**Kick-off: desktop portrait-sketching robot arm**

Photo-booth companies want a small robot arm that draws a guest's portrait on a card while people watch. Their crews carry it from event to event and stand it on any table. We plan 3,000 a year.

**What it has to do**
- Draw with an ordinary marker, 9 to 11 mm thick, on an A6 card (ISO 216), to within 5 mm of every edge.
- Move the nib at 250 mm/s anywhere on the card. Strokes that should meet must do so within 0.3 mm.
- Keep the line even when card or marker sits up to 4 mm too high or too low.
- Swing 90° to either side, so that the guest can take the card.
- Carry other tools of up to 0.5 kg at the marker's place. Crews change them by hand, without tools.
- Let the operator lead the arm by hand, with the power off, to teach positions.

**Where it stands**
- At most 550 × 250 mm of table, 400 mm high in its highest pose, and 4.5 kg in all.
- It isn't clamped down, and must not tip with the heaviest tool stretched out sideways.
- Indoors, 10 to 35 °C, eight hours a day, with guests within arm's length. No lead may hang where a hand can catch it.

**What it connects to**
- A 12 V, 60 W desk adapter with a 5.5 × 2.1 mm barrel plug.
- A host computer by USB-C, which sends finished paths. The portrait software isn't part of this job.

**How we build**

We make small desktop machines. This volume pays for permanent tooling, but a tool may have two side slides at most. Assembly is by hand, and nothing may need shims or fitting by feel.

**Design reasoning**

**1. Working area and loads**

The card lies lengthways, its centre 259 mm ahead of the base axis. The nib therefore works from 185 mm (near edge) to 337 mm (far corners). The heavy case is a 0.5 kg tool in the marker's place with the arm stretched out. Drawing itself is light: about 1 N of nib pressure and perhaps 0.3 N of drag.

**2. An upright arm whose rods keep the pen vertical**

A flat arm with two level links would keep all weight off its motors. To reach the far corners, though, its links must be 170 mm long. At the near edge its elbow then stands 143 mm to one side, past the 125 mm we have there. An upright arm folds upwards instead.

The pen must stay vertical. A wrist motor of 280 g would add 0.28 × 9.81 × 0.15 = 0.4 N·m to both arm drives. Two parallelograms do it without a motor. Their short sides are 38 and 37.5 mm, set at angles that keep each at least 44° from lining up with its link over the whole travel.

**3. Two 150 mm links and a raised card**

With 150 mm links the elbow closes to 28° at the near edge and opens to 97° at the far corners. The controller's limit is 26°, which 160 mm links would reach. Holding the card 73 mm above the table puts the wrist level with the shoulder. On the bare plate, the near edge would need the forearm 113° below level, and it stops at 80°.

**4. Motors on the turret, a belt inside the arm**

Both arm motors sit opposite each other behind the shoulder. One turns the upper arm; the other turns the forearm through a belt in the hollow upper arm. A push rod in that space would need cranks of about 10 mm, which magnify pin play 15 times at the wrist.

The 9 mm belt runs over two 24-tooth pulleys. Both pulleys run in the arm, so its 120 N tension stays there.

**5. Gears that can be led by hand and have no play**

Each axis uses the same stepper: 0.27 N·m running, 0.4 holding. Spur gears can be driven backwards by hand; a single-start worm would lock. One spur stage of 10:1 with an 18-tooth pinion needs a 108 mm wheel, in a turret 62 mm high. Two stages, 18:45 and 18:72, also make 10:1.

Each mesh has 0.08 mm of play. In the last stage that is 0.08 / 21.6 × 337 = 1.2 mm at the far corner. So every wheel is split, and springs press its halves against both flanks: 3 × 6 N × 17.3 mm = 0.31 N·m at the joint. Drag at the nib needs 0.1.

| Axis | Needs | Has |
|---|---|---|
| Base | 0.1 N·m drawing | 2.5 running, 3.6 peak |
| Shoulder | 0.86 kg × 9.81 × 0.15 m + 0.2 for the arm = 1.5 N·m | the same |
| Forearm | 0.66 kg × 9.81 × 0.15 m + 0.15 = 1.1 N·m | the same |

The 0.86 kg is an estimate: tool 0.5, pen module 0.07, wrist 0.09 and forearm 0.2. A highly loaded point of the shoulder drive is the key in the cast arm: 3.6 N·m / 5.6 mm = 640 N on 1.2 × 5 mm, or 107 MPa. The alloy yields at about 160.

**6. Base bearings at the card's height**

Two 25 × 37 mm bearings, 9.5 mm apart, carry about 3 N·m, so 320 N each. Such a short spacing magnifies tilt. But they sit level with the card, so tilt moves the nib up and down rather than sideways, and the pen's slide takes that up. The hollow spindle leaves an 11 mm way for leads.

**7. A wedge for tools, a sprung slide for the marker**

Tools drop into a dovetail that narrows by 8° a side and seats without play. A ball plunger draws them down, and a latch with a button stops them lifting out. Screws that need a key would break the no-tools rule.

The marker is clamped between two vees on a slide with 10 mm of travel: 2 × 4 for card or marker, and 1 mm each way for the tool's seat and the arm's own sag. With 5 mm it would take up only 2.5 either way. When the slide is down, the nib stands 56 mm below the wrist's pin; at 51, the forearm would have to pass its 80° at the near edge. The upper arm stops at 80° forward of upright, and drawing needs 49°; at 85°, with the forearm 37° below level, the nib would run into the table beside the plate. At 80° it clears the table by 6 mm there, but with the forearm 40° or more below level it still touches, so the controller has to keep the arm out of such poses. Moving weight (0.5 N) and two springs of 0.2 mm wire (0.3 N each at mid-travel) give 1.1 N on the card, and 0.8 to 1.4 over the whole travel.

**8. Plate, holder and cooling**

A plate of 479 × 248 × 10 mm fixes the card to the arm and widens the stance. The holder has corner tabs, a rubber mat and recessed sides for fingers. A 30 mm fan in the foot cools the motor drivers. The plate would close its inlet, so a duct runs under it to the rear edge.

**9. Leads and power**

The leads of both arm motors and their encoders climb through the spindle. So does the tool's lead, which goes on inside the rear rod and top link, under their covers. Between the two it crosses the elbow in a loop, which would stand about 5 mm above plain plates, where a finger could hook it. So both plates there carry half a hood over it, which clears both rods in every pose. Three motors take 27 W, a tool 24 W, electronics and fan about 3 W: 54 W. Magnets on the outputs give each axis its position at start.

**10. Making**

- Links, chassis and gear housings: die-cast A380, with bearing seats bored afterwards. Castings alone can't hold gear centres.
- Covers, card holder and pen frame: moulded ABS. The turret housing uses both permitted slides.
- Gears: hobbed steel. The wide wheels and pinions are hardened; the split halves carry only spring force and aren't hardened after cutting.
- Output shafts: austenitic stainless, so that they don't short the magnet's field.
- Pen slide and clamp: sawn from extruded profile.
- Plates: routed PVC sheet.
- Bought: motors, bearings, belt, fan, ball bushes, plunger, screws.

**11. Assembly and service**

1. Pin each split wheel to its partner; draw the pin once it is in mesh.
2. Build both arm reducers on the bench. Bored pilots set the gear centres, so nothing is shimmed.
3. Build the base round its spindle, then fit collar, turntable and turret housing.
4. Close the upper arm over belt and pulleys, tension it with two screws, and add forearm, rods and wrist. Lay the tool's lead over the elbow before the second plate there closes the hood.
5. Lower this linkage into the turret and slide in the rod pin.
6. Push each reducer's keyed shaft into its hub, plug in its motor and encoder, fit the motor caps and tighten the hubs' set screws.
7. Plug the leads into the board, close the foot and screw it to the plate.
8. Store the encoder readings at the hard stops.

For service, a motor cap comes off with two screws, and with plate and foot off, the board is in reach.

**12. Check against the brief**

- Whole card: met, even at its edges: the forearm needs 77° of its 80°, the upper arm 49° of its 80°.
- Nib speed: met; 95°/s × 185 mm = 307 mm/s at the slowest place.
- Strokes within 0.3 mm: to be tested.
- Height error: not yet shown. From the middle of its 10 mm travel the slide takes up 5 mm either way. The 4 and the 0.6 mm by which a tool may wedge high or low leave 0.4 mm for the arm's own sag, which has to be worked out.
- Swing: met, 110° each way.
- Markers: met, 8 to 12 mm.
- 0.5 kg tool: met on torque, 1.5 of 2.5 N·m. How far the belt's stretch lets the wrist sag is to be tested.
- Tool change by hand: met, with one button and no key.
- Leading by hand: to be tested. The switch also cuts the supply of the encoders and the controller, so recording positions needs a separate feed for both, say from USB.
- Table space and height: met, 479 × 248 mm and 363 mm.
- Mass: met by estimate as it stands, 3.99 kg; whether both brakes keep within the 0.51 kg left is to be checked.
- Tipping: to be tested. With a plate 200 mm wide, about 0.21 kg·m would overhang its side against 0.30 holding it down, which is thin for a moving arm among guests. At 248 mm, 24 mm × 4.15 kg = 0.10 kg·m and the added PVC's 0.32 kg × 124 mm = 0.04 raise the 0.09 in hand to 0.23.
- Supply and host: met without brakes, with a 5.5 × 2.1 mm barrel socket and USB-C at the rear, and 54 W while the spare motor port is empty.
- Leads: met. At the elbow, the hood over the tool's lead leaves gaps of about 5 mm at most to the rods, too narrow for a finger to hook it.
- Eight hours at 35 °C: to be tested, after working out how hot 9 W makes each arm motor under its ABS cap.
- Guests within arm's length: open. At its peak an arm drive presses with 3.6 N·m / 0.15 m = 24 N at the wrist, and harder where links and rods close near a joint. Those gaps need guards or a lower current limit.
- Tool slides: met, two at most.
- Assembly without shims or fitting by feel: met, though the belt's tension has to be measured.

There are no brakes. The switch cuts all power, and the arm can then sink onto a hand. Both arm motors need brakes that hold without current, with a hand release for teaching; whether the adapter's last 6 W can feed them has to be worked out.

Weak spots that remain:
- Motors count steps, so a hard knock can lose position until the encoders are read. The controller must check them while drawing.
- Beyond 0.3 N·m the gear springs give way and play returns when the load reverses, up to 1.8 mm at the nib: 1.2 from the last stage and 0.6 from the first. Acceleration must be limited to suit.
- The belt's slack side goes loose at 240 N × 11.5 mm = 2.75 N·m, below the motor's peak. That motor's current must be capped, as its encoder sits before the belt and would miss a jumped tooth.
- Bearings are only shielded, which suits indoor use.

Open points, not yet in the model that follows:
- Brakes: no release without them.
- A feed for encoders and controller while the switch is off, for teaching.
- Guards where links and rods close, unless a lower current limit makes them needless.

design.py (build123d, millimetres) builds the pieces and their assembly, and ends with product, the parts list, where each made piece names the folder of its shop programs. Its other words: bodies: what moves as one, the first standing still; joins: how the copies of a body hold; joints: a tree, each at 0 in the pose drawn; stops: copies that meet at the end of a range; loops: pins that close a linkage; couples: gears, screws, belts and cables; followers: pushed along until they touch; springs: their two ends; cables: drawn only; order: each copy with the way it comes from, and how far; show: about six seconds of the product at work; yearly: how many are made in a year; spec: the ratings, loads, sizes and flows of such a product; drives: what moves each axis; tools: tool points with their payload; tolerances: datums, sizes and fits that matter, by piece. Part 1 of 4:

FILE: design.py
"""Portrait sketching station: a three-axis desktop arm with a pen module, on a plate with a card holder."""

from collections import namedtuple
from functools import cache
from math import acos, asin, atan2, cos, degrees, dist, hypot, pi, radians, sin, tan

from build123d import *


# ---- Axes and pose
LINK = 150  # upper arm, forearm and both rods, between pivots
SHOULDER = (12, 124)  # ahead of the base axis, and up
FRONT_PIN, REAR_PIN = (22.5, 30), (-29, 24.5)  # short sides of the two levelling parallelograms
YAW, LEAN, DROP = 32, -1.4, 36.7  # base to the left, upper arm forward of upright, forearm below level
YAW_RANGE, LEAN_RANGE, DROP_RANGE = (-110, 110), (-5, 80), (-5, 80)
LIFT = 2  # the arm's heights count from this far above the table

# ---- General
DRAFT, CAST_DRAFT, SHUT_OFF = 0.7, 1.5, 3  # mouldings, die castings, and edges where a mould's halves shut on each other
GATE_FLAT = 0.4  # where a round casting is gated and trimmed
LEAD = 0.3  # lead-in chamfer of bores and shaft ends
PITCH = {2: 0.4, 2.5: 0.45, 3: 0.5, 4: 0.7}  # metric coarse
PEG, PEG_PLAY, PILOT = 3, 0.2, 1.7  # holes for moulded locating pegs, and their play; pilot hole of a 2.2 tapping screw
BEARINGS = {"6805": (25, 37, 7), "6703": (17, 23, 4), "6801": (12, 21, 5), "688": (8, 16, 5), "684": (4, 9, 4), "MR148": (8, 14, 4)}
GRIP, SEAT_GRIP = 0.02, 0.01  # holes are this much under their dowels, and seats (N7) under their outer rings
JOURNAL, SLIP = 0.005, 0.01  # a journal (k5) is this much over its inner ring, a hole (H7) that lets its pin or outer ring slide this much over it
FLOAT, WAVE = 0.15, 0.5  # end float of a bearing that locates nothing; fitted height of the wave washers that preload the others
KEY_SINK, KEY_ROOM = 1.8, 0.2  # 3 mm keys to DIN 6885: depth in the shaft, and room in the hub
COLLAR_684 = 5.4  # a collar that touches only the inner ring of a 684

# ---- Locating plate and card holder
PLATE_X, PLATE_W, PLATE_T, PLATE_R = (-92, 387), 248, 10, 20
SEAM = [(108, 72, 6), (134, 75, 6), (130, 52, 6), (160, 55, 6)]  # jigsaw joint, from the edge inward
SEAM_GAP = 0.2
INLAY, INLAY_AT = (162, 32, 3, 15), (263, 76)  # length, width, thickness, corner
CARD, CARD_PLAY = (148, 105, 0.3), 2  # A6, which ISO 216 lets stray by 1.5
MAT = (138, 95, 0.5, 4)  # a rubber mat keeps the card from shifting under the nib
AIR_DUCT = (-23, 72, 4.5)  # under the plate, from its rear edge to the fan: end, width, height
HOLDER, HOLDER_X, HOLDER_Z = (154.6, 111.6), 259, (7, 73)
HOLDER_POST, HOLDER_STEP, HOLDER_WALL, HOLDER_TAB = 31, 4.5, 2.2, 2

# ---- Base
FOOT, FOOT_Z, FOOT_FLOOR = (142, 134, 11), (1.5, 8), 3.5
BLOWER, BLOWER_X, BLOWER_Z, BLOWER_HOLES = (30, 7, 28), -40, 8.5, 24  # cooling fan: side, height, throat; it blows up at the drivers
FOOT_VENTS, FOOT_VENT = range(-10, 11, 5), 3.4  # the fan's grille
SHELL_VENTS, SHELL_VENT, SHELL_VENT_Z = range(-30, 31, 5), 2.4, (48, 62)  # the air leaves at the rear
FOOT_HOLES = [(x, y) for x in (-61, 61) for y in (-57.5, 57.5)]
FOOT_SEAT, NUT_POCKET = 4.5, (7.35, 2)
PADS, PAD = [(x, y) for x in (-48, 48) for y in (-45, 45)], (10, 1)
SKIRT, SKIRT_TOP, SKIRT_WALL = (122.8, 110.8, 20.4), 26, 1.8
LEGS, LEG_Z = [(x, y) for x in (-34, 34) for y in (-48, 48)], 43
LEG_SEAT, LEG_SOCKET = LEG_Z - 3, 7.7  # the chassis' legs stand in sockets with 0.4 of play
SHELL, SHELL_Z, SHELL_WALL = (128, 116, 23), (8.3, 74), 2.2
SHELL_STEP = (1, 16, 24.5)  # the lower edge rises between these x, to this height
TOP, TOP_T, TOP_HOLE = (123, 111, 20.5), 1.5, 76
SHELL_SCREWS, DECK_HOLE = [(x, y) for x in (-43, 43) for y in (-38, 38)], 62
SWITCH_AT, SWITCH_CUT = (-52, 0), (11, 13)
DECK_X, DECK_W, DECK_Z = (-58, 50), 106, (65.5, 68.5)  # chassis
TOWER_D, TOWER_Z, MAIN_BEARINGS = 43, (64.5, 82.2), (64.5, 74)
KEEPER_R, KEEPER_ANGLES = 21.3, (90, 210, 330)  # screws that keep the bearings in
STOP_R, STOP_LUG, STOP_OVER = (26, 29.2), 12, 3  # hard stop: radii, half the lug's angle, degrees past the range
BASE_PILLARS = [(29, -30.5), (29, 30.5), (-27, 0)]
BOARD_X, BOARD_W, BOARD_Z, BOARD_T = (-61, 7), 82, 38, 1.6  # its parts hang down
BOARD_SLOT, BOARD_CORNER = (-19, 34), 5
BOARD_HOLES = [(-54, -14.5), (-54, 14.5), (2.5, -36.5), (2.5, 36.5)]
SWITCH_PLUG, BLOWER_PLUG = (-41.5, 35.3), (-44, 2)
JACK_Y, USB_Y, JACK_DROP, USB_DROP, PORT_DROP = 26, -26, 6.5, 1.6, 3  # rear sockets, and their axes under the board
SPINDLE_BORE, SPINDLE_FLANGE, SPINDLE_SPIGOT = 13.1, (39, 83, 87), 20
SPINDLE_NOSE, RING_MAGNET, LINER = (17, 45, 50), (17, 27, 5), (11, 13, 46.5)
NUT_D, NUT_Z, NUT_PITCH = 28, (51.3, 55.3), 1
KEY, KEY_Z = (3, 6), 60.5  # parallel key 3 x 3 x 6 for a thin hollow shaft
FLANGE_R = 15.7  # bolt circle of the turntable

# ---- Reducers: two spur stages, 10:1; z runs from the arm's middle plane toward the motor
MODULE_1, TEETH_1, MODULE_2, TEETH_2, BACKLASH = 0.5, (18, 45), 0.6, (18, 72), 0.04
CENTRES_1, CENTRES_2 = MODULE_1 * sum(TEETH_1) / 2, MODULE_2 * sum(TEETH_2) / 2
BASE_MOTOR_X, ARM_MOTOR_X, BASE_DATUM = 29, -27, 90  # the base reducer hangs down from this height
SPLIT_Z, WHEEL_Z, PINION_Z = (28, 29.7), (29.7, 34.7), (27.7, 35)
FIRST_SPLIT_Z, FIRST_Z, MOTOR_PINION_Z = (35.1, 36.7), (36.7, 39.7), (35, 40.2)
WHEEL_HUB, FIRST_HUB, HUB_PLAY = 28, 8.4, 0.1  # the split wheels turn on these; 28 is also the 6805's abutment
SPLIT_R, SPLIT_ANGLES, SPLIT_SINK, SPLIT_SCREW = 16.5, (60, 180, 300), 3, (3, 2.1, 5)  # shoulder screws: shoulder, its length, head
LIGHTENING_D, LIGHTENING_R, LIGHTENING_ANGLE = 5.5, 16.5, 29  # a hole on both sides of each screw
# Each wheel is split, and springs that lie half in each part keep both flanks on the pinion: 0.3 N m at the joint.
# Beyond that the wide part alone carries the load. A pin through the setting holes lines the teeth up for assembly.
Scissor = namedtuple("Scissor", "r angles setting pitch_r face")  # the springs' circle and places, the setting hole, pitch radius, the face between the parts
SCISSOR_1 = Scissor(7.2, (90, 270), (8.3, 0), MODULE_1 * TEETH_1[1] / 2, FIRST_Z[0])
SCISSOR_2 = Scissor(17.3, (0, 120, 240), (19, 75), MODULE_2 * TEETH_2[1] / 2, WHEEL_Z[0])
SPRING_BED, BED_CUTTER, SPRING_SET, SETTING_D = (6.5, 2.4, 1.15), 1.5, 0.3, 1.5  # in mesh the two beds are offset by SPRING_SET
GEAR_SPRING = (2.2, 0.35, SPRING_BED[0] - SPRING_SET)
IDLER_BEARINGS, OUTPUT_BEARINGS, WEB_Z = (23, 40), (22.5, 35.5), (44, 47)
MOTOR, MOTOR_HOLES, MOTOR_PILOT, MOTOR_SHAFT = (42, 38, 49), 31, (22, 2), (5, 12)  # NEMA 17; its pinion is pressed flush with the shaft's end
SPIGOT, SPIGOT_H, SPIGOT_SLOT = 5.5, 1.5, 1  # pillars enter the motor plates; the slot is this much longer than wide
SPIGOTS = (SPIGOT - 0.03, SPIGOT - 0.3, SPIGOT - 0.03)  # the first clocks its plate in a slot, the second only carries it, the third locates it
SHAFT_D, SHAFT_END, SHAFT_FLAT, SHAFT_KEY, SHAFT_KEY_Z = 10, 9.8, 4.5, (3, 8), 14.7
MAGNET, MAGNET_Z = (6, 2.5), 44.5  # clear of the tail bearing's steel, it gives the sensor 80 mT
ENCODER, ENCODER_HOLES, BASE_ENCODER_X = (10, 29, 1.6), 11.5, -15.5  # on the base, at the crest of the ring magnet's radial field: 73 mT, and 42 along the rim

# ---- Turret
COLLAR_D, COLLAR_Z, COLLAR_WALL, COLLAR_HOLE = 80.4, (74.8, 87), 2, 60
COLLAR_R, COLLAR_ANGLES = 33, (60, 180, 300)
TABLE_D, TABLE_Z = 72, (87, 90)
LUGS_X, LUG_Y, LUG_TOP = [(-22, -12), (-3.3, 5.3), (17, 27)], 14.5, 102.6
HOUSING, HOUSING_Y, HOUSING_WALL, STUB_BORE = (89, 62, 18), 52, 2.2, 75.4
HOUSING_PARTING = 112  # just above its lower corners, so that the mould's tongue for the slot ends near it
SLOT_Y, SLOT_X, SLOT_Z, SLOT_WALL = 20, -27.5, 105, 2
HOUSING_SCREW, LEAD_HOLE = (-44, 23), (-12.5, 7, 13.5)  # the screw from the shoulder axis
TURRET_PLUG = (-30, -16, 12, 5)  # where the arm's tool lead meets the loom: from, to, width, height
CASE, CASE_Z = (82.8, 55.8, 15), (21.5, 24)
CASE_SCREWS_X, CASE_NOTCH = (-11, 10), (-6.5, 4.5, 22)
CASE_PILLARS = [(-36, -24), (-36, 24), (26.2, 0)]
PANEL, PANEL_WALL = (83.8, 56.8, 15.4), 1.6
CAP, CAP_Z, CAP_PAD, CAP_BULGE = (48.8, 12.7), 87.5, (-52.5, 10, 53, 55.5), (2.5, 21, 79)
VENT, VENT_R, VENT_PITCH = (6.5, 1.2), 16.5, 5.3
CAP_SCREWS, CAP_SEAT = [(s * MOTOR_HOLES / 2, -s * MOTOR_HOLES / 2) for s in (-1, 1)], 1  # into the motor's rear, through this much of the cap
CAP_PEGS = [(-20, -25.2), (-20, 25.2), (17, 0)]

# ---- Upper arm, with the forearm's belt inside
ARM_R, ARM_Z, ARM_HEAD_Z, ARM_WALL = (17.5, 15.3), 16, 12, 1.8
ARM_POINT, ARM_SHOULDER, COVER_T = 127, 101, 2
ARM_SCREWS, ARM_DOWELS = [(24, 2.6), (55, -10.5), (93, -10)], [(38, -12.5), (129, 2)]
ARM_SCREW_SEAT, HUB_D, HUB_Z, HUB_SCREW_Z = 5, 17, (10.1, 19.9), 13
COVER_PEGS = [(44, 0), (108, 0)]
BELT_PITCH, PULLEY_TEETH, PULLEY_Z = 3, 24, 5  # 3GT belt of 125 teeth, 1:1
BELT_W, BELT_BACK, BELT_CORD, GROOVE = 9, 1.27, 0.38, (1.14, 0.85, 1.15)  # the cords lie BELT_CORD over the teeth; groove: depth, radius, half its mouth
ROLLER_AT, ROLLER, ROLLER_HUB_Z = (74, -3.9), (5, 16, 10), 6.2  # it stretches the belt by 0.6 mm, to 120 N
ROLLER_SLOT, AXLE_Z, TENSION_Z = (-6.2, -1.8), 12, 9  # two set screws in the arm's front push its axle along the slot
SHOULDER_STOP, SHOULDER_STOP_Z, SHOULDER_LUG, SHOULDER_OVER = (11.5, 16.3), 18.4, 10, 1  # radii, the bosses' end, half the lug's angle, degrees past the range
FOLD_RANGE, ELBOW_STOP, ELBOW_STOP_Z, ELBOW_LUG = (25, 145), (10, 13), 10.2, 9  # hard stops of the angle between the links: radii, the lug's end, half its angle
CHEEK_BORE, PULLEY_BORE, BELT_FLANGE = 7.5, 10, (8.4, 24, 2)  # on the elbow's shaft

# ---- Forearm, fan plates, levelling rods
FORE_BUMP = (13.7, 19)
FORE_OUTLINE = [(0, 0, 16), (51.6, -21.5, -30), (LINK, 0, 6), (38, 10.8, 11), (26.5, 26, -6), (*FORE_BUMP, 7)]
FORE_Z, CHEEK_Z, FORE_RAMP, FORE_WALL = 10, (12.5, 16), (38, 58), 2
FORE_SCREWS, FORE_SEAT, FORE_DOWELS = [FORE_BUMP, (76, 11), (130, 3)], 4, [(44, 15.3), (103, 6.9)]
FAN_Z, FAN_HUB, FAN_EAR, FAN_RIM, FAN_CROWN = (16.5, 20.5), (9.5, 21.7), 5.5, 2.6, 75
LEAD_HOOD, LEAD_HOOD_EDGE, LEAD_HOOD_WALL = [(-24, 34, 13), (12, 35, 12.5)], (30, 41.5), 2.2  # over the tool lead: outline, height of its lower edge at x = -50 and 50, wall
EAR_R, EAR_Z, PIN_D, PIVOT_Z, HEAD_SINK = 6, (6.3, 12.3), 4, 14, 1.5
ROD_DEPTH, ROD_WALL, ROD_FLOOR, ROD_COVER, ROD_SCREW_Z, KNUCKLE = 7.4, 2, 1.8, 1.5, 6.6, 60
Rod = namedtuple("Rod", "path end half screws")  # centre line, far pivot, half width, places of the cover's screws
TOP_TILT = 7.3  # the top link's long leg to the line of its pivots
TOP_END = (LINK * cos(radians(TOP_TILT)), LINK * sin(radians(TOP_TILT)))
TOP_LINK = Rod([(0, 0), (33.3, TOP_END[1]), TOP_END], TOP_END, EAR_Z[1], (50, 125))
REAR_ROD = Rod([(0, 2.3), (126, 2.3), (LINK, 0)], (LINK, 0), 14.5, (30, 70, 110))

# ---- Wrist and tool, measured from the lower wrist pin
WRIST_X, WRIST_Y, WRIST_Z, WRIST_WALL, WRIST_STEP = (-6, 62.5), (-11.5, 29.5), 16.5, 1.8, (43, 5.5)
BRACKET_X, BRACKET_Y, BRACKET_Z, BRACKET_WALL = 60.3, -8, 14.3, 1.8
BRACKET_SCREWS, BRACKET_SEAT, WRIST_SCREW = [(35.5, 22), (46, -2)], 4, (28, 8)
BRACKET_NOTCH = (38.5, 27, 8.5)  # in its top, behind the tool's hood: from, floor, half width
RAIL_X, RAIL_Y, RAIL_NECK, RAIL_FOOT, RAIL_TAPER = (55, 58.1), 9, 3.9, 8, 8
RAIL_SCATTER = 0.6  # how much higher or lower a tool may wedge
LATCH_AT, LATCH_D, LATCH_END = (38.5, 14), 6, 23  # the release button
LATCH_Z, LATCH_TIP, LATCH_TRAVEL, LATCH_HOLE = (-0.7, 2.3), (54.5, 20, 4), 3, (3.7, -5.5, 11)  # its arm and its spring's room
BARB_X, BARB_Y, BARB_Z = 52.5, (9.8, 15.6, 17.4), (4.2, 5)  # the tool's catch: ramp, then land
PLUNGER, PLUNGER_AT, PLUNGER_STROKE = (6, 7, 6.5, 5), (54.3, -3.3), (0.6, 1)  # GN 614: body, length, collar, ball; stroke used and left
NOSE, NOSE_SLOPE = (61.6, -8, 2.5), 35  # on the tool's back; the ball clicks over it and draws the wedge down: crest, foot, half width
CONTACTS = (3.4, 4.4, 19)
ADAPTER_X, ADAPTER_TOP, HOOD, HOOD_BEVEL, ADAPTER_WALL = (63, 75), 39, (46, 34, 57.5), 3.2, 1.6
ADAPTER_SCREWS, ADAPTER_SEAT = [(68.5, 32.8), (69, -5.3)], 3
FRAME_X, WINDOW, FRAME_WALL = 86.5, (-2.5, 33, 14), 1.8
FRAME_SCREWS = [(y, z) for y in (3, 26) for z in (-8, 8)]
GUIDE_X, GUIDE_Z, GUIDE, BALL_BUSH = 83.4, 8, (3, 50), (7, 10)  # LM3UU
SLIDE_X, SLIDE_H, SLIDE_Z, PEN_TRAVEL = (78.9, 98.5), 23, 13.4, 10
CLAMP_X, CLAMP_Y, CLAMP_Z, THUMB_Z, THUMB_L = (105.2, 110), (-2, 15), 16, 10.3, 18
PEN_X, PEN_D, PEN_TIP, PEN_L = 101.3, 10, -56, 120


# ---- Sketches and features
def polar(r, angle, at=(0, 0)):
    return at[0] + r * cos(radians(angle)), at[1] + r * sin(radians(angle))


def bearing_to(a, b):
    return degrees(atan2(b[1] - a[1], b[0] - a[0]))


def closed(runs):
    """A face from runs of one point (a corner) or three (an arc), joined by straight lines."""
    edges = []
    for run, following in zip(runs, runs[1:] + runs[:1]):
        if len(run) == 3:
            edges.append(Edge.make_three_point_arc(*run))
        if dist(run[-1], following[0]) > 1e-6:
            edges.append(Edge.make_line(run[-1], following[0]))
    face = Face(Wire(edges))
    return face if face.normal_at().Z > 0 else closed([run[::-1] for run in runs[::-1]])


def corner_runs(corners):
    runs = []
    for before, corner, after in zip(corners[-1:] + corners[:-1], corners, corners[1:] + corners[:1]):
        if len(corner) == 2 or not corner[2]:
            runs.append([corner[:2]])
            continue
        back, on, r = bearing_to(corner, before), bearing_to(corner, after), corner[2]
        half = ((on - back + 180) % 360 - 180) / 2
        leg, rise = r / tan(radians(abs(half))), r / sin(radians(abs(half))) - r
        runs.append([polar(leg, back, corner), polar(rise, back + half, corner), polar(leg, on, corner)])
    return runs


def outline(*corners):
    """A polygon through (x, y), or (x, y, r) for a rounded corner."""
    return closed(corner_runs(list(corners)))


def hull(*circles, grow=0):
    """The outline that runs anticlockwise round circles (x, y, r); a negative r is a hollow."""
    circles = [(x, y, r + grow) for x, y, r in circles]
    normals = [bearing_to(a, b) - degrees(acos((a[2] - b[2]) / dist(a[:2], b[:2]))) for a, b in zip(circles, circles[1:] + circles[:1])]
    runs = []
    for circle, start, end in zip(circles, normals[-1:] + normals[:-1], normals):
        sweep = (end - start) % 360 if circle[2] > 0 else -((start - end) % 360)
        runs.append([polar(circle[2], start + sweep * f, circle) for f in (0, 0.5, 1)])
    return closed(runs)


def span(x0, x1, y0, y1, r=0):
    return outline((x0, y0, r), (x1, y0, r), (x1, y1, r), (x0, y1, r))


def rect(w, h, r=0, at=(0, 0), grow=0):
    w, h = w / 2 + grow, h / 2 + grow
    return span(at[0] - w, at[0] + w, at[1] - h, at[1] + h, r and r + grow)


def disc(d, at=(0, 0)):
    return Face(Wire.make_circle(d / 2, Plane((at[0], at[1], 0))))


def discs(d, spots):
    return [disc(d, at) for at in spots]


def bar(a, b, w):
    return hull((*a, w / 2), (*b, w / 2))


def sector(radii, start, end):
    angles = (start, (start + end) / 2, end)
    return closed([[polar(radii[1], a) for a in angles], [polar(radii[0], a) for a in angles[::-1]]])


def hexagon(flats, at=(0, 0)):
    return outline(*[polar(flats / 2 / cos(pi / 6), 60 * k, at) for k in range(6)])


def both_sides(corners):
    """Half an outline and its mirror image in the x axis."""
    return [*corners, *[(c[0], -c[1], *c[2:]) for c in corners[::-1] if c[1]]]


def prism(sketch, z0, z1, draft=0, on=Plane.XY):
    """The sketch at z0, extruded to z1; it narrows on the way by the draft."""
    solids = []
    for face in sketch if isinstance(sketch, list) else sketch.faces():
        way = Vector(0, 0, abs(z1 - z0))
        solid = Solid.extrude_taper(face, way, draft) if draft else Solid.extrude(face, way)
        solids.append((solid if z1 > z0 else solid.mirror(Plane.XY)).moved(on.location * Pos(0, 0, z0)))
    return solids[0] if len(solids) == 1 else solids


def domed(sketch, z0, z1, r, draft=0, on=Plane.XY):
    """A prism whose end at z1 is rounded by r."""
    solid = prism(sketch, z0, z1, draft)
    return solid.fillet(r, level(solid, z1)).moved(on.location)


def pad(*args, **words):
    add(prism(*args, **words))


def pocket(*args, **words):
    add(prism(*args, **words), mode=Mode.SUBTRACT)


def trim(*args, **words):
    add(prism(*args, **words), mode=Mode.INTERSECT)


ALONG_X = Plane((0, 0, 0), x_dir=(0, 1, 0), z_dir=(1, 0, 0))  # sketch (y, z)
ALONG_Y = Plane((0, 0, 0), x_dir=(1, 0, 0), z_dir=(0, 1, 0))  # sketch (x, -z)
FAR = 200


def turned(*profile):
    """Revolves an outline of (radius, z) about z."""
    revolve(Plane.XZ * outline(*profile), Axis.Z)


def stepped(steps, lead=LEAD):
    """Outline (radius, z) of a shaft from steps (diameter, from, to); each free edge is chamfered."""
    points = []
    for k, (d, z0, z1) in enumerate(steps):
        below, above = steps[k - 1][0] if k else 0, steps[k + 1][0] if k + 1 < len(steps) else 0
        c0, c1 = (lead * (d - other > 1.5 and z1 - z0 > 1.5) for other in (below, above))
        points += [(d / 2 - c0, z0), (d / 2, z0 + c0)][not c0:] + [(d / 2, z1 - c1), (d / 2 - c1, z1)][:1 + bool(c1)]
    return points


def shaft(steps):
    turned((0, steps[0][1]), *stepped(steps), (0, steps[-1][2]))


def level(part, z):
    return part.edges().filter_by(lambda e: abs(e.bounding_box().min.Z - z) < 1e-3 and abs(e.bounding_box().max.Z - z) < 1e-3)


Bore = namedtuple("Bore", "kind d depth at way through lead")  # kind: drill, ream, tap, or seat (flat floor)
UP, DOWN = (0, 0, 1), (0, 0, -1)


def bores(kind, d, depth, spots, z=None, way=DOWN, through=False, lead=None):
    lead = {"drill": 0, "tap": 0}.get(kind, LEAD) if lead is None else lead
    return [Bore(kind, d, depth, tuple(at) if z is None else (*at, z), way, through, lead) for at in spots]


def drilled_depth(b):
    """Full diameter of the drill: past the thread by three pitches, past the reamer by a millimetre."""
    return b.depth + (0 if b.through else 3 * PITCH[b.d] if b.kind == "tap" else b.kind == "ream")


def drill_size(b):
    return round(b.d - PITCH[b.d], 2) if b.kind == "tap" else round(b.d - 0.2, 1) if b.kind == "ream" else b.d


def machine(holes):
    cutters = []
    for b in holes:
        r, core, deep = b.d / 2, drill_size(b) / 2, drilled_depth(b)
        mouth = [(r + b.lead + 0.2, -0.2), (r, b.lead)] if b.lead else [(r, -0.2)]
        end = [(0, b.depth)] if b.through or b.kind == "seat" else [(core, b.depth), (core, deep), (0, deep + core * tan(radians(20)))][2 * (core == r):]
        section = Plane.XZ * outline((0, -0.2), *mouth, (r, b.depth), *end)
        cutters.append(Solid.revolve(section, 360, Axis.Z).moved(Plane(b.at, z_dir=b.way).location))
    add(cutters, mode=Mode.SUBTRACT)


def cored(b, stock=0.6):
    """The die's core in a bearing seat, which leaves stock to bore."""
    pocket(disc(b.d - 2 * stock, b.at), b.at[2], b.at[2] + b.way[2] * (b.depth - stock / 2), CAST_DRAFT)


def seat(bearing, spots, z, way=DOWN, fit=-SEAT_GRIP, deeper=0):
    """Where the inner ring is pressed onto its shaft first, the outer ring slides in: fit=SLIP."""
    return bores("seat", BEARINGS[bearing][1] + fit, BEARINGS[bearing][2] + deeper, spots, z, way)


def key_plan(key, z):
    return bar((0, z - (key[1] - key[0]) / 2), (0, z + (key[1] - key[0]) / 2), key[0])


def keyway_top(bore):
    return bore / 2 - KEY_SINK + KEY[0] + KEY_ROOM


def keyway(bore, z0, z1):
    """Broached, on the +x side of a hub's bore."""
    pocket(span(0, keyway_top(bore), -KEY[0] / 2, KEY[0] / 2), z0, z1)


def tip_diameter(module, teeth):
    return module * (teeth + 2)


def gear(module, teeth):
    """Involute teeth of 20 degrees, one of them on the x axis."""
    pitch, involute = module * teeth / 2, lambda a: tan(a) - a
    base, root, tip = pitch * cos(radians(20)), pitch - 1.25 * module, pitch + module
    half = lambda r: degrees((pi * module / 2 - BACKLASH) / (2 * pitch) + involute(radians(20)) - involute(acos(min(base / r, 1))))
    flank = [max(base, root), (max(base, root) + tip) / 2, tip]
    runs = []
    for middle in (360 * k / teeth for k in range(teeth)):
        rise, fall = [polar(r, middle - half(r)) for r in flank], [polar(r, middle + half(r)) for r in flank[::-1]]
        gap = [polar(root, a) for a in (middle + half(root), middle + 180 / teeth, middle + 360 / teeth - half(root))]
        runs += [rise, [rise[-1], polar(tip, middle), fall[0]], fall, gap]
    return closed(runs)


def idler_at(motor_x):
    """Where the intermediate shaft meshes with both the output wheel and the motor's pinion."""
    x = (CENTRES_2**2 - CENTRES_1**2 + motor_x**2) / (2 * motor_x)
    return x, -((CENTRES_2**2 - x**2) ** 0.5)


def motor_screws(motor_x):
    return [(motor_x + x * MOTOR_HOLES / 2, y * MOTOR_HOLES / 2) for x in (-1, 1) for y in (-1, 1)]


CENTRE = [(0, 0)]
BASE_IDLER, ARM_IDLER = idler_at(BASE_MOTOR_X), idler_at(ARM_MOTOR_X)
FIRST_ANGLES = (-90, 180, 180)  # where each first wheel's setting hole meets the hole in its case
BASE_SETTING, ARM_SETTING = (polar(SCISSOR_1.setting[0], a, at) for a, at in zip(FIRST_ANGLES, (BASE_IDLER, ARM_IDLER)))


# ---- Locating plate and card holder
def plate_corners(end, gap):
    """One part of the plate, from its rounded end to the jigsaw seam."""
    side = PLATE_W / 2
    seam = [(x + gap, y + gap, r + gap * way) for (x, y, r), way in zip(SEAM, (-1, 1, -1, 1))]
    return both_sides([(end, side, PLATE_R), (seam[0][0], side, 0), *seam])


REAR_PLATE, FRONT_PLATE = plate_corners(PLATE_X[0], 0), plate_corners(PLATE_X[1], SEAM_GAP)
FOOT_RECESS, RECESS_Z = (FOOT[0] + 0.6, FOOT[1] + 0.6, FOOT[2] + 0.3), FOOT_Z[0] + LIFT
HOLDER_RECESS, INLAY_RECESS = (HOLDER[0] + 0.8, HOLDER[1] + 0.8, 3.2), (INLAY[0] + 0.5, INLAY[1] + 0.5, INLAY[3] + 0.25)
INLAYS = [(INLAY_AT[0], side * INLAY_AT[1]) for side in (-1, 1)]
PLATE_BORES = bores("drill", 4.5, RECESS_Z + 0.5, FOOT_HOLES, 0, UP, True, lead=2.25)  # for ISO 10642 M4
PAD_RECESS = PAD[0] + 2
DUCT_X = (PLATE_X[0] - 9, AIR_DUCT[0])
DUCT, DUCT_AT = (DUCT_X[1] - DUCT_X[0], AIR_DUCT[1], 8), (sum(DUCT_X) / 2, 0)


def make_rear_plate():
    with BuildPart() as p:
        pad(outline(*REAR_PLATE), 0, PLATE_T)
        pocket(rect(*FOOT_RECESS), PLATE_T, RECESS_Z)
        pocket(discs(PAD_RECESS, PADS), RECESS_Z, RECESS_Z - PAD[1])
        pocket(rect(*DUCT, at=DUCT_AT), 0, AIR_DUCT[2])
        machine(PLATE_BORES)
    return p.part


def make_front_plate():
    with BuildPart() as p:
        pad(outline(*FRONT_PLATE), 0, PLATE_T)
        pocket(rect(*HOLDER_RECESS, at=(HOLDER_X, 0)), PLATE_T, HOLDER_Z[0])
        pocket([rect(*INLAY_RECESS, at=at) for at in INLAYS], PLATE_T, PLATE_T - INLAY[2])
    return p.part


def make_plate_inlay():
    with BuildPart() as p:
        pad(rect(INLAY[0], INLAY[1], INLAY[3]), 0, INLAY[2])
    return p.part


def holder_plan(inset=0):
    """Four corner posts, with the sides set back between them for the fingers."""
    x, y, step = HOLDER[0] / 2 - inset, HOLDER[1] / 2 - inset, HOLDER_STEP
    px, py = HOLDER[0] / 2 - HOLDER_POST + inset, HOLDER[1] / 2 - HOLDER_POST + inset
    post, corner = (2.2, 2.2) if inset else (1.5, 3)
    quarter = [(x - step, py - 2, 1), (x, py, post), (x, y, corner), (px, y, post), (px - 2, y - step, 1)]
    return outline(*both_sides([*quarter, *[(-cx, cy, r) for cx, cy, r in quarter[::-1]]]))


def make_card_holder():
    bottom, deck = HOLDER_Z
    with BuildPart() as p:
        pad(holder_plan(), bottom, deck + HOLDER_TAB, DRAFT)
        pocket(rect(CARD[0] + CARD_PLAY, CARD[1] + CARD_PLAY), deck + HOLDER_TAB, deck)
        pocket(rect(*MAT[:2], MAT[3], grow=0.3), deck, deck - MAT[2])
        add(domed(holder_plan(HOLDER_WALL), bottom, deck - HOLDER_WALL, HOLDER_WALL / 2, DRAFT), mode=Mode.SUBTRACT)
        ribs = [rect(HOLDER[0] - 2 * HOLDER_STEP - 4, 1.4), *[rect(1.4, HOLDER[1] - 2 * HOLDER_STEP - 4, at=(x, 0)) for x in (-24, 24)]]
        pad(ribs, deck - HOLDER_WALL, deck - 8, DRAFT)
    return p.part


def make_card_mat():
    with BuildPart() as p:
        pad(rect(*MAT[:2], MAT[3]), 0, MAT[2])
    return p.part


# ---- Base
BLOWER_SCREWS = [(BLOWER_X + s * BLOWER_HOLES / 2, s * BLOWER_HOLES / 2) for s in (-1, 1)]
FOOT_BORES = bores("tap", 3, BLOWER_Z - FOOT_Z[0], BLOWER_SCREWS, BLOWER_Z, through=True)


def foot_grille():
    return [bar(*[(BLOWER_X + x, s * (((BLOWER[2] - FOOT_VENT - 1) / 2) ** 2 - x**2) ** 0.5) for s in (-1, 1)], FOOT_VENT) for x in FOOT_VENTS]


def foot_grooves():
    """They core out the flange from below."""
    x, y = FOOT[0] / 2 - 6, FOOT[1] / 2 - 7
    return [*[bar((s * x, -42), (s * x, 42), 6.5) for s in (-1, 1)], *[bar((-46, s * y), (46, s * y), 7.5) for s in (-1, 1)]]


def foot_casting():
    with BuildPart() as p:
        pad(rect(*FOOT), *FOOT_Z, 2)
        fillet(level(p, FOOT_Z[1]), 1)
        pad(rect(*SKIRT), FOOT_Z[1], SKIRT_TOP, 1)
        pocket(rect(*SKIRT, grow=-SKIRT_WALL), SKIRT_TOP, FOOT_FLOOR, 1)
        pad(discs(13, LEGS), FOOT_FLOOR, LEG_Z + 1, 1.2)
        pad([rect(11, 6, at=(x, 1.07 * y)) for x, y in LEGS], FOOT_FLOOR, SKIRT_TOP - 0.5, 1.2)
        pocket(discs(9, LEGS), FOOT_Z[0], LEG_SEAT, 1.2)
        pocket(discs(LEG_SOCKET, LEGS), LEG_Z + 1, LEG_Z, 3)
        pocket(discs(4.7, LEGS), LEG_Z, LEG_SEAT, 2)
        pocket(foot_grooves(), FOOT_Z[0], FOOT_Z[1] - 2.8, 3)
        pad([disc(BLOWER[2] + 4, (BLOWER_X, 0)), *discs(6.5, BLOWER_SCREWS)], FOOT_FLOOR, BLOWER_Z, 3)
        pocket(disc(BLOWER[2], (BLOWER_X, 0)), BLOWER_Z, FOOT_FLOOR, 3)
        pocket(foot_grille(), FOOT_FLOOR, FOOT_Z[0], 3)
        pocket(discs(9.4, FOOT_HOLES), FOOT_Z[1], FOOT_SEAT + NUT_POCKET[1], 3)
        pocket([hexagon(NUT_POCKET[0], at) for at in FOOT_HOLES], FOOT_SEAT + NUT_POCKET[1], FOOT_SEAT, 2)
        pocket(discs(4.7, FOOT_HOLES), FOOT_SEAT, FOOT_Z[0], 2)
    return p.part


def make_foot():
    with BuildPart() as p:
        add(foot_casting())
        machine(FOOT_BORES)
    return p.part


STOP_ANGLE = YAW_RANGE[1] + STOP_OVER + STOP_LUG
KEEPERS = [polar(KEEPER_R, a) for a in KEEPER_ANGLES]
IDLER_SEAT, CHASSIS_PILLARS = (BASE_IDLER[0], -BASE_IDLER[1]), [(x, -y) for x, y in BASE_PILLARS]  # the reducer hangs upside down
PILLAR_END = BASE_DATUM - WEB_Z[0]
CHASSIS_BORES = [
    *bores("seat", BEARINGS["6805"][1] - SEAT_GRIP, MAIN_BEARINGS[1] + BEARINGS["6805"][2] - TOWER_Z[0], CENTRE, TOWER_Z[0], UP),
    *seat("684", [IDLER_SEAT], BASE_DATUM - IDLER_BEARINGS[0] - 4, UP, SLIP),
    *bores("drill", 2.5, DECK_Z[1] - DECK_Z[0], [(BASE_SETTING[0], -BASE_SETTING[1])], DECK_Z[0], UP, True),
    *bores("seat", 6.5, 0.4, [IDLER_SEAT], BASE_DATUM - IDLER_BEARINGS[0], UP, lead=0),
    *bores("tap", 3, 6, KEEPERS, TOWER_Z[0], UP),
    *bores("tap", 3, 7.5, BASE_PILLARS, PILLAR_END - SPIGOT_H, UP),
    *bores("tap", 3, 6, BOARD_HOLES, BOARD_Z + BOARD_T, UP),
    *bores("tap", 3, 5, SHELL_SCREWS, DECK_Z[1] - 5, UP, True),
    *bores("tap", 4, 8.5, LEGS, LEG_Z, UP),
]


def chassis_casting():
    under, top = DECK_Z
    (rear, front), side = DECK_X, DECK_W / 2
    with BuildPart() as p:
        pad(outline(*both_sides([(front, side, 14), (rear, side, 20), (rear, 9, 1), (-43, 9, 3)])), under, top, 2)
        pad(disc(TOWER_D + 1), top, TOWER_Z[1], CAST_DRAFT)
        pad(discs(6.6, KEEPERS), top, top + 6, 3)
        pad(disc(13, IDLER_SEAT), top, top + 1)
        pad(sector(STOP_R, STOP_ANGLE, 360 - STOP_ANGLE), top, TOWER_Z[1], 1)
        pad([disc(TOWER_D + 1), *discs(7.6, KEEPERS)], under, TOWER_Z[0])
        pad(disc(13, IDLER_SEAT), under, BASE_DATUM - IDLER_BEARINGS[0] - 4)
        pad(discs(7, SHELL_SCREWS), under, top - 5)
        pad(discs(8, LEGS), under, LEG_Z, 1)
        pad(discs(7.2, BASE_PILLARS), under, PILLAR_END - SPIGOT_H, 1)
        pad(discs(6.6, BOARD_HOLES), under, BOARD_Z + BOARD_T, 1)
        cored(CHASSIS_BORES[0])
        pocket(disc(35), TOWER_Z[1], TOWER_Z[1] - 2)
    return p.part


def spigots(spots, shoulder, end):
    """Pillar ends, milled round to locate a motor plate."""
    pocket([disc(9, at) - disc(d, at) for at, d in zip(spots, SPIGOTS)], shoulder, end)


def make_chassis():
    with BuildPart() as p:
        add(chassis_casting())
        spigots(CHASSIS_PILLARS, PILLAR_END, PILLAR_END - SPIGOT_H)
        machine(CHASSIS_BORES)
    return p.part


def pilot_seat(motor_x):
    """Bored, so that the motor's pilot fixes the first stage's centres."""
    return bores("seat", MOTOR_PILOT[0] + 2 * SLIP, MOTOR_PILOT[1] + 0.2, [(motor_x, 0)], WEB_Z[1])[0]


def plate_bores(motor_x, idler, pillars, encoder_x):
    """What both kinds of motor plate have."""
    return [
        *seat("684", [idler], IDLER_BEARINGS[1], UP, SLIP, FLOAT),
        *bores("seat", 6.5, 0.4, [idler], WEB_Z[0] + FLOAT, UP, lead=0),
        pilot_seat(motor_x),
        *bores("seat", SPIGOT, SPIGOT_H, pillars[1:], WEB_Z[0], UP, lead=0.2),
        *bores("drill", 3.4, 3, [*pillars, *motor_screws(motor_x)], WEB_Z[0], UP, True),
        *bores("tap", 2, 3, [(encoder_x, s * ENCODER_HOLES) for s in (-1, 1)], WEB_Z[0], UP, True),
    ]


def slot_ends(pillars):
    """The first pillar's slot points at the third, so their distance may stray."""
    return [polar(s * SPIGOT_SLOT / 2, bearing_to(pillars[0], pillars[2]), pillars[0]) for s in (-1, 1)]


def pillar_slot(pillars):
    pocket(bar(*slot_ends(pillars), SPIGOT), WEB_Z[0], WEB_Z[0] + SPIGOT_H)
    pocket(bar(*slot_ends(pillars), SPIGOT + 2 * LEAD), WEB_Z[0], WEB_Z[0] + LEAD, 45)


def motor_seat(motor_x, idler):
    pad(disc(26, (motor_x, 0)), WEB_Z[0], WEB_Z[0] - 1.2)
    pad(disc(12.6, idler), WEB_Z[0], IDLER_BEARINGS[1], 2)
    cored(pilot_seat(motor_x))
    pocket(disc(13, (motor_x, 0)), WEB_Z[1], WEB_Z[0] - 1.2)


BASE_PLATE_BORES = plate_bores(BASE_MOTOR_X, BASE_IDLER, BASE_PILLARS, BASE_ENCODER_X)


def base_plate_casting():
    with BuildPart() as p:
        pad(outline(*both_sides([(50, 21, 4), (38, 21, 3), (34, 35, 3), (23, 35, 3), (12, 21, 4), (-18, 18, 4), (-32, 5, 4)])), *WEB_Z[::-1], 2)
        motor_seat(BASE_MOTOR_X, BASE_IDLER)
        pocket(disc(RING_MAGNET[1] + 2.5) + rect(ENCODER[0] + 1, 13, 1.5, (BASE_ENCODER_X, 0)), *WEB_Z)
    return p.part


def make_base_plate():
    with BuildPart() as p:
        add(base_plate_casting())
        pillar_slot(BASE_PILLARS)
        machine(BASE_PLATE_BORES)
    return p.part


def shell_edge(floor):
    """Side view of all that lies under the shell's lower edge."""
    rear, front, high = SHELL_STEP
    return outline((-FAR, floor), (FAR, floor), (FAR, SHELL_Z[0]), (front, SHELL_Z[0], 6), (rear + 3, high, 9), (-FAR, high))


def port_windows():
    """Barrel socket, 12-pin port and USB-C, seen from the rear."""
    return [disc(10, (JACK_Y, BOARD_Z - JACK_DROP)), rect(16, 7, 1, (0, BOARD_Z - PORT_DROP)), rect(13, 7, 3, (USB_Y, BOARD_Z - USB_DROP))]


def shell_vents():
    return [bar(*[(y, z) for z in SHELL_VENT_Z], SHELL_VENT) for y in SHELL_VENTS]


SHELL_DECK = (SHELL_Z[1] - TOP_T - SHELL_WALL, SHELL_Z[1] - TOP_T)
SHELL_SEAT = DECK_Z[1] + 2


def make_base_shell():
    with BuildPart() as p:
        pad(rect(*SHELL), SHELL_Z[0] - 1, SHELL_Z[1], 0.55)
        fillet(level(p, SHELL_Z[1]), 0.8)
        pocket(rect(*TOP, grow=0.15), SHELL_Z[1], SHELL_DECK[1])
        add(domed(rect(*SHELL, grow=-SHELL_WALL), SHELL_Z[0] - 1, SHELL_DECK[0], SHELL_WALL / 2, 0.55), mode=Mode.SUBTRACT)
        pocket(shell_edge(0), -FAR, FAR, on=Plane.XZ)
        pad(discs(10, SHELL_SCREWS), SHELL_DECK[0], DECK_Z[1])
        pocket(discs(6.6, SHELL_SCREWS), SHELL_DECK[1], SHELL_SEAT)
        pocket([*discs(3.4, SHELL_SCREWS), disc(DECK_HOLE), rect(*SWITCH_CUT, 1, SWITCH_AT, 0.1)], SHELL_DECK[1], DECK_Z[1])
        pocket([*port_windows(), *shell_vents()], -SHELL[0] / 2 - 1, -SHELL[0] / 2 + 5, on=ALONG_X)
    return p.part


def make_base_top():
    with BuildPart() as p:
        pad(rect(*TOP), 0, TOP_T)
        pocket([disc(TOP_HOLE), rect(*SWITCH_CUT, 2, SWITCH_AT, grow=1.2)], 0, TOP_T)
    return p.part


BOARD_OUTLINE = both_sides([(BOARD_SLOT[0], BOARD_SLOT[1] / 2, 3), (BOARD_X[1], BOARD_SLOT[1] / 2, 2), (BOARD_X[1], BOARD_W / 2, 2), (BOARD_X[0], BOARD_W / 2, BOARD_CORNER)])


JACK_PIN = BOARD_X[0] + 13.7  # the barrel socket's rear pin


def board_plan():
    return outline(*BOARD_OUTLINE) - discs(3.2, BOARD_HOLES)


def make_main_board():
    with BuildPart() as p:
        pad(board_plan(), 0, BOARD_T)
        pocket(discs(1.6, [(JACK_PIN - x, -JACK_Y - y) for x, y in ((0, 0), (6, 0), (3, 4.7))]), 0, BOARD_T)
        pocket(discs(1.7, [(SWITCH_PLUG[0] + s * 3.96 / 2, -SWITCH_PLUG[1]) for s in (-1, 1)]), 0, BOARD_T)
    return p.part


def make_encoder_board():
    with BuildPart() as p:
        pad(rect(*ENCODER[:2], 1.5), 0, ENCODER[2])
        pocket(discs(2.2, [(0, s * ENCODER_HOLES) for s in (-1, 1)]), 0, ENCODER[2])
    return p.part


FLANGE_SCREWS = [polar(FLANGE_R, 45 + 90 * k) for k in range(4)]
FLANGE_DOWEL = [(FLANGE_R, 0)]
WHEEL_SEAT_D, THREAD_END = 20, NUT_Z[1] - 0.5  # thread M20 x 1
UPPER_RING = MAIN_BEARINGS[1] + BEARINGS["6805"][2]
SPINDLE_STEPS = [(SPINDLE_NOSE[0] - 0.05, *SPINDLE_NOSE[1:]), (WHEEL_SEAT_D, SPINDLE_NOSE[2], THREAD_END), (18.4, THREAD_END, THREAD_END + 2), (WHEEL_SEAT_D - 0.02, THREAD_END + 2, MAIN_BEARINGS[0] + 0.3),
                 (BEARINGS["6805"][0] + JOURNAL, MAIN_BEARINGS[0] + 0.3, UPPER_RING), (28, UPPER_RING, SPINDLE_FLANGE[1]), SPINDLE_FLANGE, (SPINDLE_SPIGOT - 0.03, SPINDLE_FLANGE[2], TABLE_Z[1] - 0.5)]
SPINDLE_BORES = [*bores("tap", 3, 4, FLANGE_SCREWS, SPINDLE_FLANGE[2], through=True), *bores("ream", 3 - GRIP, 4, FLANGE_DOWEL, SPINDLE_FLANGE[2], through=True, lead=0.2)]
KEY_FLOOR = WHEEL_SEAT_D / 2 - KEY_SINK


def tube(steps, bore, lead=LEAD):
    z0, z1, r = steps[0][1], steps[-1][2], bore / 2
    turned((r, z0 + lead), (r + lead, z0), *stepped(steps), (r + lead, z1), (r, z1 - lead))


def make_spindle():
    with BuildPart() as p:
        tube(SPINDLE_STEPS, SPINDLE_BORE, 0.6)
        pocket(key_plan(KEY, KEY_Z), KEY_FLOOR, WHEEL_SEAT_D, on=ALONG_X)
        machine(SPINDLE_BORES)
    return p.part


SPACER_H = MAIN_BEARINGS[1] - MAIN_BEARINGS[0] - BEARINGS["6805"][2]  # both spacers are faced as a pair
SPACER_STEPS, SPACER_BORE = [(BEARINGS["6805"][1] - 0.15, 0, SPACER_H)], 33
INNER_SPACER_STEPS, INNER_SPACER_BORE = [(28, 0, SPACER_H)], BEARINGS["6805"][0] + 0.1


def make_bearing_spacer():
    with BuildPart() as p:
        tube(SPACER_STEPS, SPACER_BORE)
    return p.part


def make_inner_spacer():
    with BuildPart() as p:
        tube(INNER_SPACER_STEPS, INNER_SPACER_BORE)
    return p.part


NUT_STEPS = [(NUT_D, *NUT_Z)]
NUT_BORES = [b for a in range(0, 360, 90) for b in bores("drill", 2, 2.2, [(*polar(NUT_D / 2, a), sum(NUT_Z) / 2)], way=(*polar(-1, a), 0))]  # for a pin spanner


def make_locknut():
    """Brass, for it lies by the encoder's magnet. It clamps wheel, inner rings and spacer in one stack."""
    with BuildPart() as p:
        shaft(NUT_STEPS)
        pocket(disc(WHEEL_SEAT_D), *NUT_Z)
        machine(NUT_BORES)
    return p.part


# ---- Reducers
def twist(scissor):
    """How far the springs turn a split wheel in mesh: by the backlash."""
    return degrees(2 * BACKLASH / scissor.pitch_r)


def on_split(scissor, at):
    """A place on the wide part, as the twisted split wheel has it."""
    return polar(hypot(*at), bearing_to((0, 0), at) - twist(scissor))


def spring_beds(scissor, split=False):
    """Middle and direction of each spring's bed."""
    beds = [(polar(-SPRING_SET * split, a + 90, polar(scissor.r, a)), a + 90) for a in scissor.angles]
    return [(on_split(scissor, at), a - twist(scissor)) for at, a in beds] if split else beds


def bed_path(at, angle):
    """The cutter's way: its cross cuts leave the ends flat for the spring."""
    along, across, ends = (SPRING_BED[0] - BED_CUTTER) / 2, (SPRING_BED[1] - BED_CUTTER) / 2, GEAR_SPRING[0] / 2
    corners = [(-along, across), (along, across), (along, ends), (along, -ends), (along, -across), (-along, -across), (-along, -ends), (-along, ends)]
    return [polar(y, angle + 90, polar(x, angle, at)) for x, y in corners]


def mill_beds(scissor, split=False):
    along, ends = (SPRING_BED[0] - BED_CUTTER) / 2, GEAR_SPRING[0] / 2
    bed = rect(2 * along, SPRING_BED[1]) + [bar((s * along, -ends), (s * along, ends), BED_CUTTER) for s in (-1, 1)]
    pocket([(Pos(*at) * Rot(0, 0, a) * bed).face() for at, a in spring_beds(scissor, split)], scissor.face, scissor.face + (-1 if split else 1) * SPRING_BED[2])


def setting_hole(scissor, z, split=False):
    at = polar(*scissor.setting)
    return bores("drill", SETTING_D, z[1] - z[0], [on_split(scissor, at) if split else at], scissor.face, DOWN if split else UP, True)


SPLIT_SCREWS = [polar(SPLIT_R, a) for a in SPLIT_ANGLES]
WHEEL_BORES = [
    *bores("drill", SPLIT_SCREW[0] + 0.8, WHEEL_Z[1] - WHEEL_Z[0], SPLIT_SCREWS, WHEEL_Z[1], through=True),
    *bores("seat", SPLIT_SCREW[2] + 0.8, SPLIT_SINK, SPLIT_SCREWS, WHEEL_Z[1], lead=0),
    *bores("drill", LIGHTENING_D, WHEEL_Z[1] - WHEEL_Z[0], [polar(LIGHTENING_R, a + s * LIGHTENING_ANGLE) for a in SPLIT_ANGLES for s in (-1, 1)], WHEEL_Z[1], through=True),
    *setting_hole(SCISSOR_2, WHEEL_Z),
]
SPLIT_BORES = [*bores("tap", 2, SPLIT_Z[1] - SPLIT_Z[0], [on_split(SCISSOR_2, at) for at in SPLIT_SCREWS], SPLIT_Z[1], through=True), *setting_hole(SCISSOR_2, SPLIT_Z, True)]
FIRST_BORES, FIRST_SPLIT_BORES = setting_hole(SCISSOR_1, FIRST_Z), setting_hole(SCISSOR_1, FIRST_SPLIT_Z, True)
BASE_HUB_Z = BASE_DATUM - MAIN_BEARINGS[0]
WHEEL_BORE, FIRST_BORE, PRESS, PULLEY_PRESS = 12, 6, 0.03, 0.05  # interference in a steel hub, and in the aluminium pulley
MOTOR_PINION_BORE = MOTOR_SHAFT[0] - PRESS
FIRST_STEPS = [(FIRST_HUB - HUB_PLAY, PINION_Z[1], FIRST_Z[0]), (tip_diameter(MODULE_1, TEETH_1[1]), *FIRST_Z)]

def wheel_steps(hub_z):
    return [(WHEEL_HUB - HUB_PLAY, hub_z, WHEEL_Z[0]), (tip_diameter(MODULE_2, TEETH_2[1]), *WHEEL_Z)]


def through_bore(d, z0, z1):
    r = d / 2
    revolve(Plane.XZ * outline((0, z0), (r + LEAD, z0), (r, z0 + LEAD), (r, z1 - LEAD), (r + LEAD, z1), (0, z1)), Axis.Z, mode=Mode.SUBTRACT)


def wide_wheel(hub_z, bore):
    pad(gear(MODULE_2, TEETH_2[1]), *WHEEL_Z)
    shaft([(*wheel_steps(hub_z)[0][:2], WHEEL_Z[1])])
    through_bore(bore, hub_z, WHEEL_Z[1])
    mill_beds(SCISSOR_2)
    machine(WHEEL_BORES)


def make_output_wheel():
    with BuildPart() as p:
        wide_wheel(SPLIT_Z[0], WHEEL_BORE)
    return p.part


def make_base_wheel():
    with BuildPart() as p:
        wide_wheel(BASE_HUB_Z, WHEEL_SEAT_D)
        keyway(WHEEL_SEAT_D, BASE_HUB_Z, WHEEL_Z[1])
    return p.part


def make_split_wheel():
    """Three shoulder screws keep it on its wheel's hub and leave it free to turn."""
    with BuildPart() as p:
        pad(gear(MODULE_2, TEETH_2[1]), *SPLIT_Z)
        through_bore(WHEEL_HUB, *SPLIT_Z)
        mill_beds(SCISSOR_2, True)
        machine(SPLIT_BORES)
    return p.part


def make_first_wheel():
    with BuildPart() as p:
        pad(gear(MODULE_1, TEETH_1[1]), *FIRST_Z)
        shaft([(*FIRST_STEPS[0][:2], FIRST_Z[1])])
        through_bore(FIRST_BORE, PINION_Z[1], FIRST_Z[1])
        mill_beds(SCISSOR_1)
        machine(FIRST_BORES)
    return p.part


def make_first_split_wheel():
    """It turns on the first wheel's hub, shut in by the pinion."""
    with BuildPart() as p:
        pad(gear(MODULE_1, TEETH_1[1]), *FIRST_SPLIT_Z)
        through_bore(FIRST_HUB, *FIRST_SPLIT_Z)
        mill_beds(SCISSOR_1, True)
        machine(FIRST_SPLIT_BORES)
    return p.part


def make_motor_pinion():
    with BuildPart() as p:
        pad(gear(MODULE_1, TEETH_1[0]), *MOTOR_PINION_Z)
        through_bore(MOTOR_PINION_BORE, *MOTOR_PINION_Z)
    return p.part


PINION_STEPS = [(4 + JOURNAL, IDLER_BEARINGS[0], IDLER_BEARINGS[0] + 4), (COLLAR_684, IDLER_BEARINGS[0] + 4, PINION_Z[0]), (tip_diameter(MODULE_2, TEETH_2[0]), *PINION_Z),
                (FIRST_BORE + PRESS, PINION_Z[1], FIRST_Z[1]), (COLLAR_684, FIRST_Z[1], IDLER_BEARINGS[1]), (4 + JOURNAL, IDLER_BEARINGS[1], WEB_Z[0])]


def make_pinion_shaft():
    with BuildPart() as p:
        shaft([*PINION_STEPS[:2], (8, *PINION_Z), *PINION_STEPS[3:]])
        pad(gear(MODULE_2, TEETH_2[0]), *PINION_Z)
    return p.part


TAIL_D, TAIL_END = BEARINGS["688"][0], OUTPUT_BEARINGS[1] + BEARINGS["688"][2]
OUTPUT_STEPS = [(SHAFT_D - 0.01, SHAFT_END, HUB_Z[1]), (11.3, HUB_Z[1], OUTPUT_BEARINGS[0]), (12 + JOURNAL, OUTPUT_BEARINGS[0], OUTPUT_BEARINGS[0] + 5), (14.5, OUTPUT_BEARINGS[0] + 5, SPLIT_Z[0]),
                (WHEEL_BORE + PRESS, SPLIT_Z[0], WHEEL_Z[1]), (10.4, WHEEL_Z[1], OUTPUT_BEARINGS[1]), (TAIL_D + JOURNAL, OUTPUT_BEARINGS[1], MAGNET_Z)]
OUTPUT_BORES = bores("seat", MAGNET[0] + 0.05, MAGNET[1], CENTRE, MAGNET_Z, lead=0.2)
OUTPUT_FLAT, SHAFT_KEY_FLOOR = HUB_SCREW_Z + 2.5, SHAFT_D / 2 - KEY_SINK


def make_output_shaft():
    """Austenitic, so that it doesn't short the field of the magnet in its end. Its key carries the torque; a set screw on its flat takes out the play."""
    with BuildPart() as p:
        shaft(OUTPUT_STEPS)
        pocket(key_plan(SHAFT_KEY, SHAFT_KEY_Z), SHAFT_KEY_FLOOR, SHAFT_D, on=ALONG_X)
        pocket(span(-SHAFT_D, SHAFT_D, -SHAFT_D, -SHAFT_FLAT), SHAFT_END, OUTPUT_FLAT)
        machine(OUTPUT_BORES)
    return p.part


# ---- Turret
COLLAR_SCREWS = [polar(COLLAR_R, a) for a in COLLAR_ANGLES]
MOUNT_Z = SHOULDER[1] - REAR_PIN[1]
LUG_STOCK = 0.7
TABLE_BORES = [
    *bores("seat", SPINDLE_SPIGOT, 3, CENTRE, TABLE_Z[1], through=True),
    *bores("drill", 3.4, 3, FLANGE_SCREWS, TABLE_Z[1], through=True),
    *bores("drill", 2.4, 3, COLLAR_SCREWS, TABLE_Z[1], through=True),
    *bores("ream", 3.02, 3, FLANGE_DOWEL, TABLE_Z[1], through=True, lead=0.2),
]
LUG_BORES = [b for s in (-1, 1) for b in (
    *bores("tap", 3, 7.6, [(SHOULDER[0] + x, s * CASE_Z[0], MOUNT_Z) for x in CASE_SCREWS_X], way=(0, -s, 0), through=True),
    *bores("ream", 4 - GRIP, 7.6, [(SHOULDER[0] + REAR_PIN[0], s * CASE_Z[0], MOUNT_Z)], way=(0, -s, 0), through=True, lead=0.2))]


def turntable_casting():
    with BuildPart() as p:
        pad(disc(TABLE_D), *TABLE_Z, 2)
        pad([span(*x, s * LUG_Y, s * (CASE_Z[0] + LUG_STOCK), 0.6) for x in LUGS_X for s in (-1, 1)], TABLE_Z[1], LUG_TOP, 1)
        pad(outline(*both_sides([polar(r, STOP_LUG) for r in STOP_R[::-1]])), TABLE_Z[0], TOWER_Z[1] - 3.5, 1)
        pocket([disc(SPINDLE_SPIGOT - 1.2), span(-FAR, -TABLE_D / 2 + GATE_FLAT, -FAR, FAR)], *TABLE_Z)
    return p.part


def make_turntable():
    with BuildPart() as p:
        add(turntable_casting())
        pocket([span(-TABLE_D, TABLE_D, s * CASE_Z[0], s * TABLE_D) for s in (-1, 1)], TABLE_Z[1], LUG_TOP)
        machine([*TABLE_BORES, *LUG_BORES])
    return p.part


def make_collar():
    bottom, top = COLLAR_Z
    with BuildPart() as p:
        pad(disc(COLLAR_D), bottom, top, DRAFT)
        add(domed(disc(COLLAR_D - 2 * COLLAR_WALL), bottom, top - COLLAR_WALL, COLLAR_WALL / 2, DRAFT), mode=Mode.SUBTRACT)
        pad(discs(5, COLLAR_SCREWS), top - COLLAR_WALL, top - 7, DRAFT)
        pocket(disc(COLLAR_HOLE), top, top - COLLAR_WALL)
        pocket(discs(PILOT + 0.1, COLLAR_SCREWS), top, top - 7, DRAFT)
    return p.part


def housing_room(side):
    """What one side core forms: the whole sleeve outside the gear case, an L under and behind the slot."""
    inner, case = rect(*HOUSING, at=(0, SHOULDER[1]), grow=-HOUSING_WALL), CASE_Z[0] - 0.1
    sleeve = prism(inner, side * HOUSING_Y, 0, 0.55, Plane.XZ)
    rear, floor, lip = SLOT_X - SLOT_WALL - 0.2, SLOT_Z - SLOT_WALL, SLOT_WALL + 1.3
    bridge = prism(outline((rear, floor), (FAR, floor), (FAR, floor + lip), (rear + lip, floor + lip), (rear + lip, FAR), (rear, FAR)), 0, side * case, 0.55, Plane.XZ)
    screw_at = (SHOULDER[0] + HOUSING_SCREW[0], SHOULDER[1] + HOUSING_SCREW[1])
    screw_boss = prism(disc(5.6, screw_at), 0, side * case, 0.55, Plane.XZ)
    pilot = prism(disc(PILOT + 0.1, screw_at), side * case, side * (case - 8), 0.55, Plane.XZ)
    return sleeve - bridge - screw_boss + pilot


def housing_slot():
    """The upper arm's slot, open to the top and the front, and the tool lead's hole in its floor."""
    top, size = SHOULDER[1] + HOUSING[1] / 2 + 1, (HOUSING[0] - SLOT_X, 2 * SLOT_Y, 2.2, ((SLOT_X + HOUSING[0]) / 2, 0))
    upper = prism(rect(*size, grow=0.3), top, HOUSING_PARTING, 0.55)
    lower = domed(rect(*size, grow=0.3 - (top - HOUSING_PARTING) * tan(radians(0.55))), HOUSING_PARTING, SLOT_Z, SLOT_WALL / 2, SHUT_OFF)
    return [upper + lower, prism(rect(*LEAD_HOLE[1:], 2, (LEAD_HOLE[0], 0)), SLOT_Z, SLOT_Z - SLOT_WALL - 0.1)]


def housing_bore():
    return prism(disc(STUB_BORE), COLLAR_Z[1], SLOT_Z - SLOT_WALL - 0.5, DRAFT)
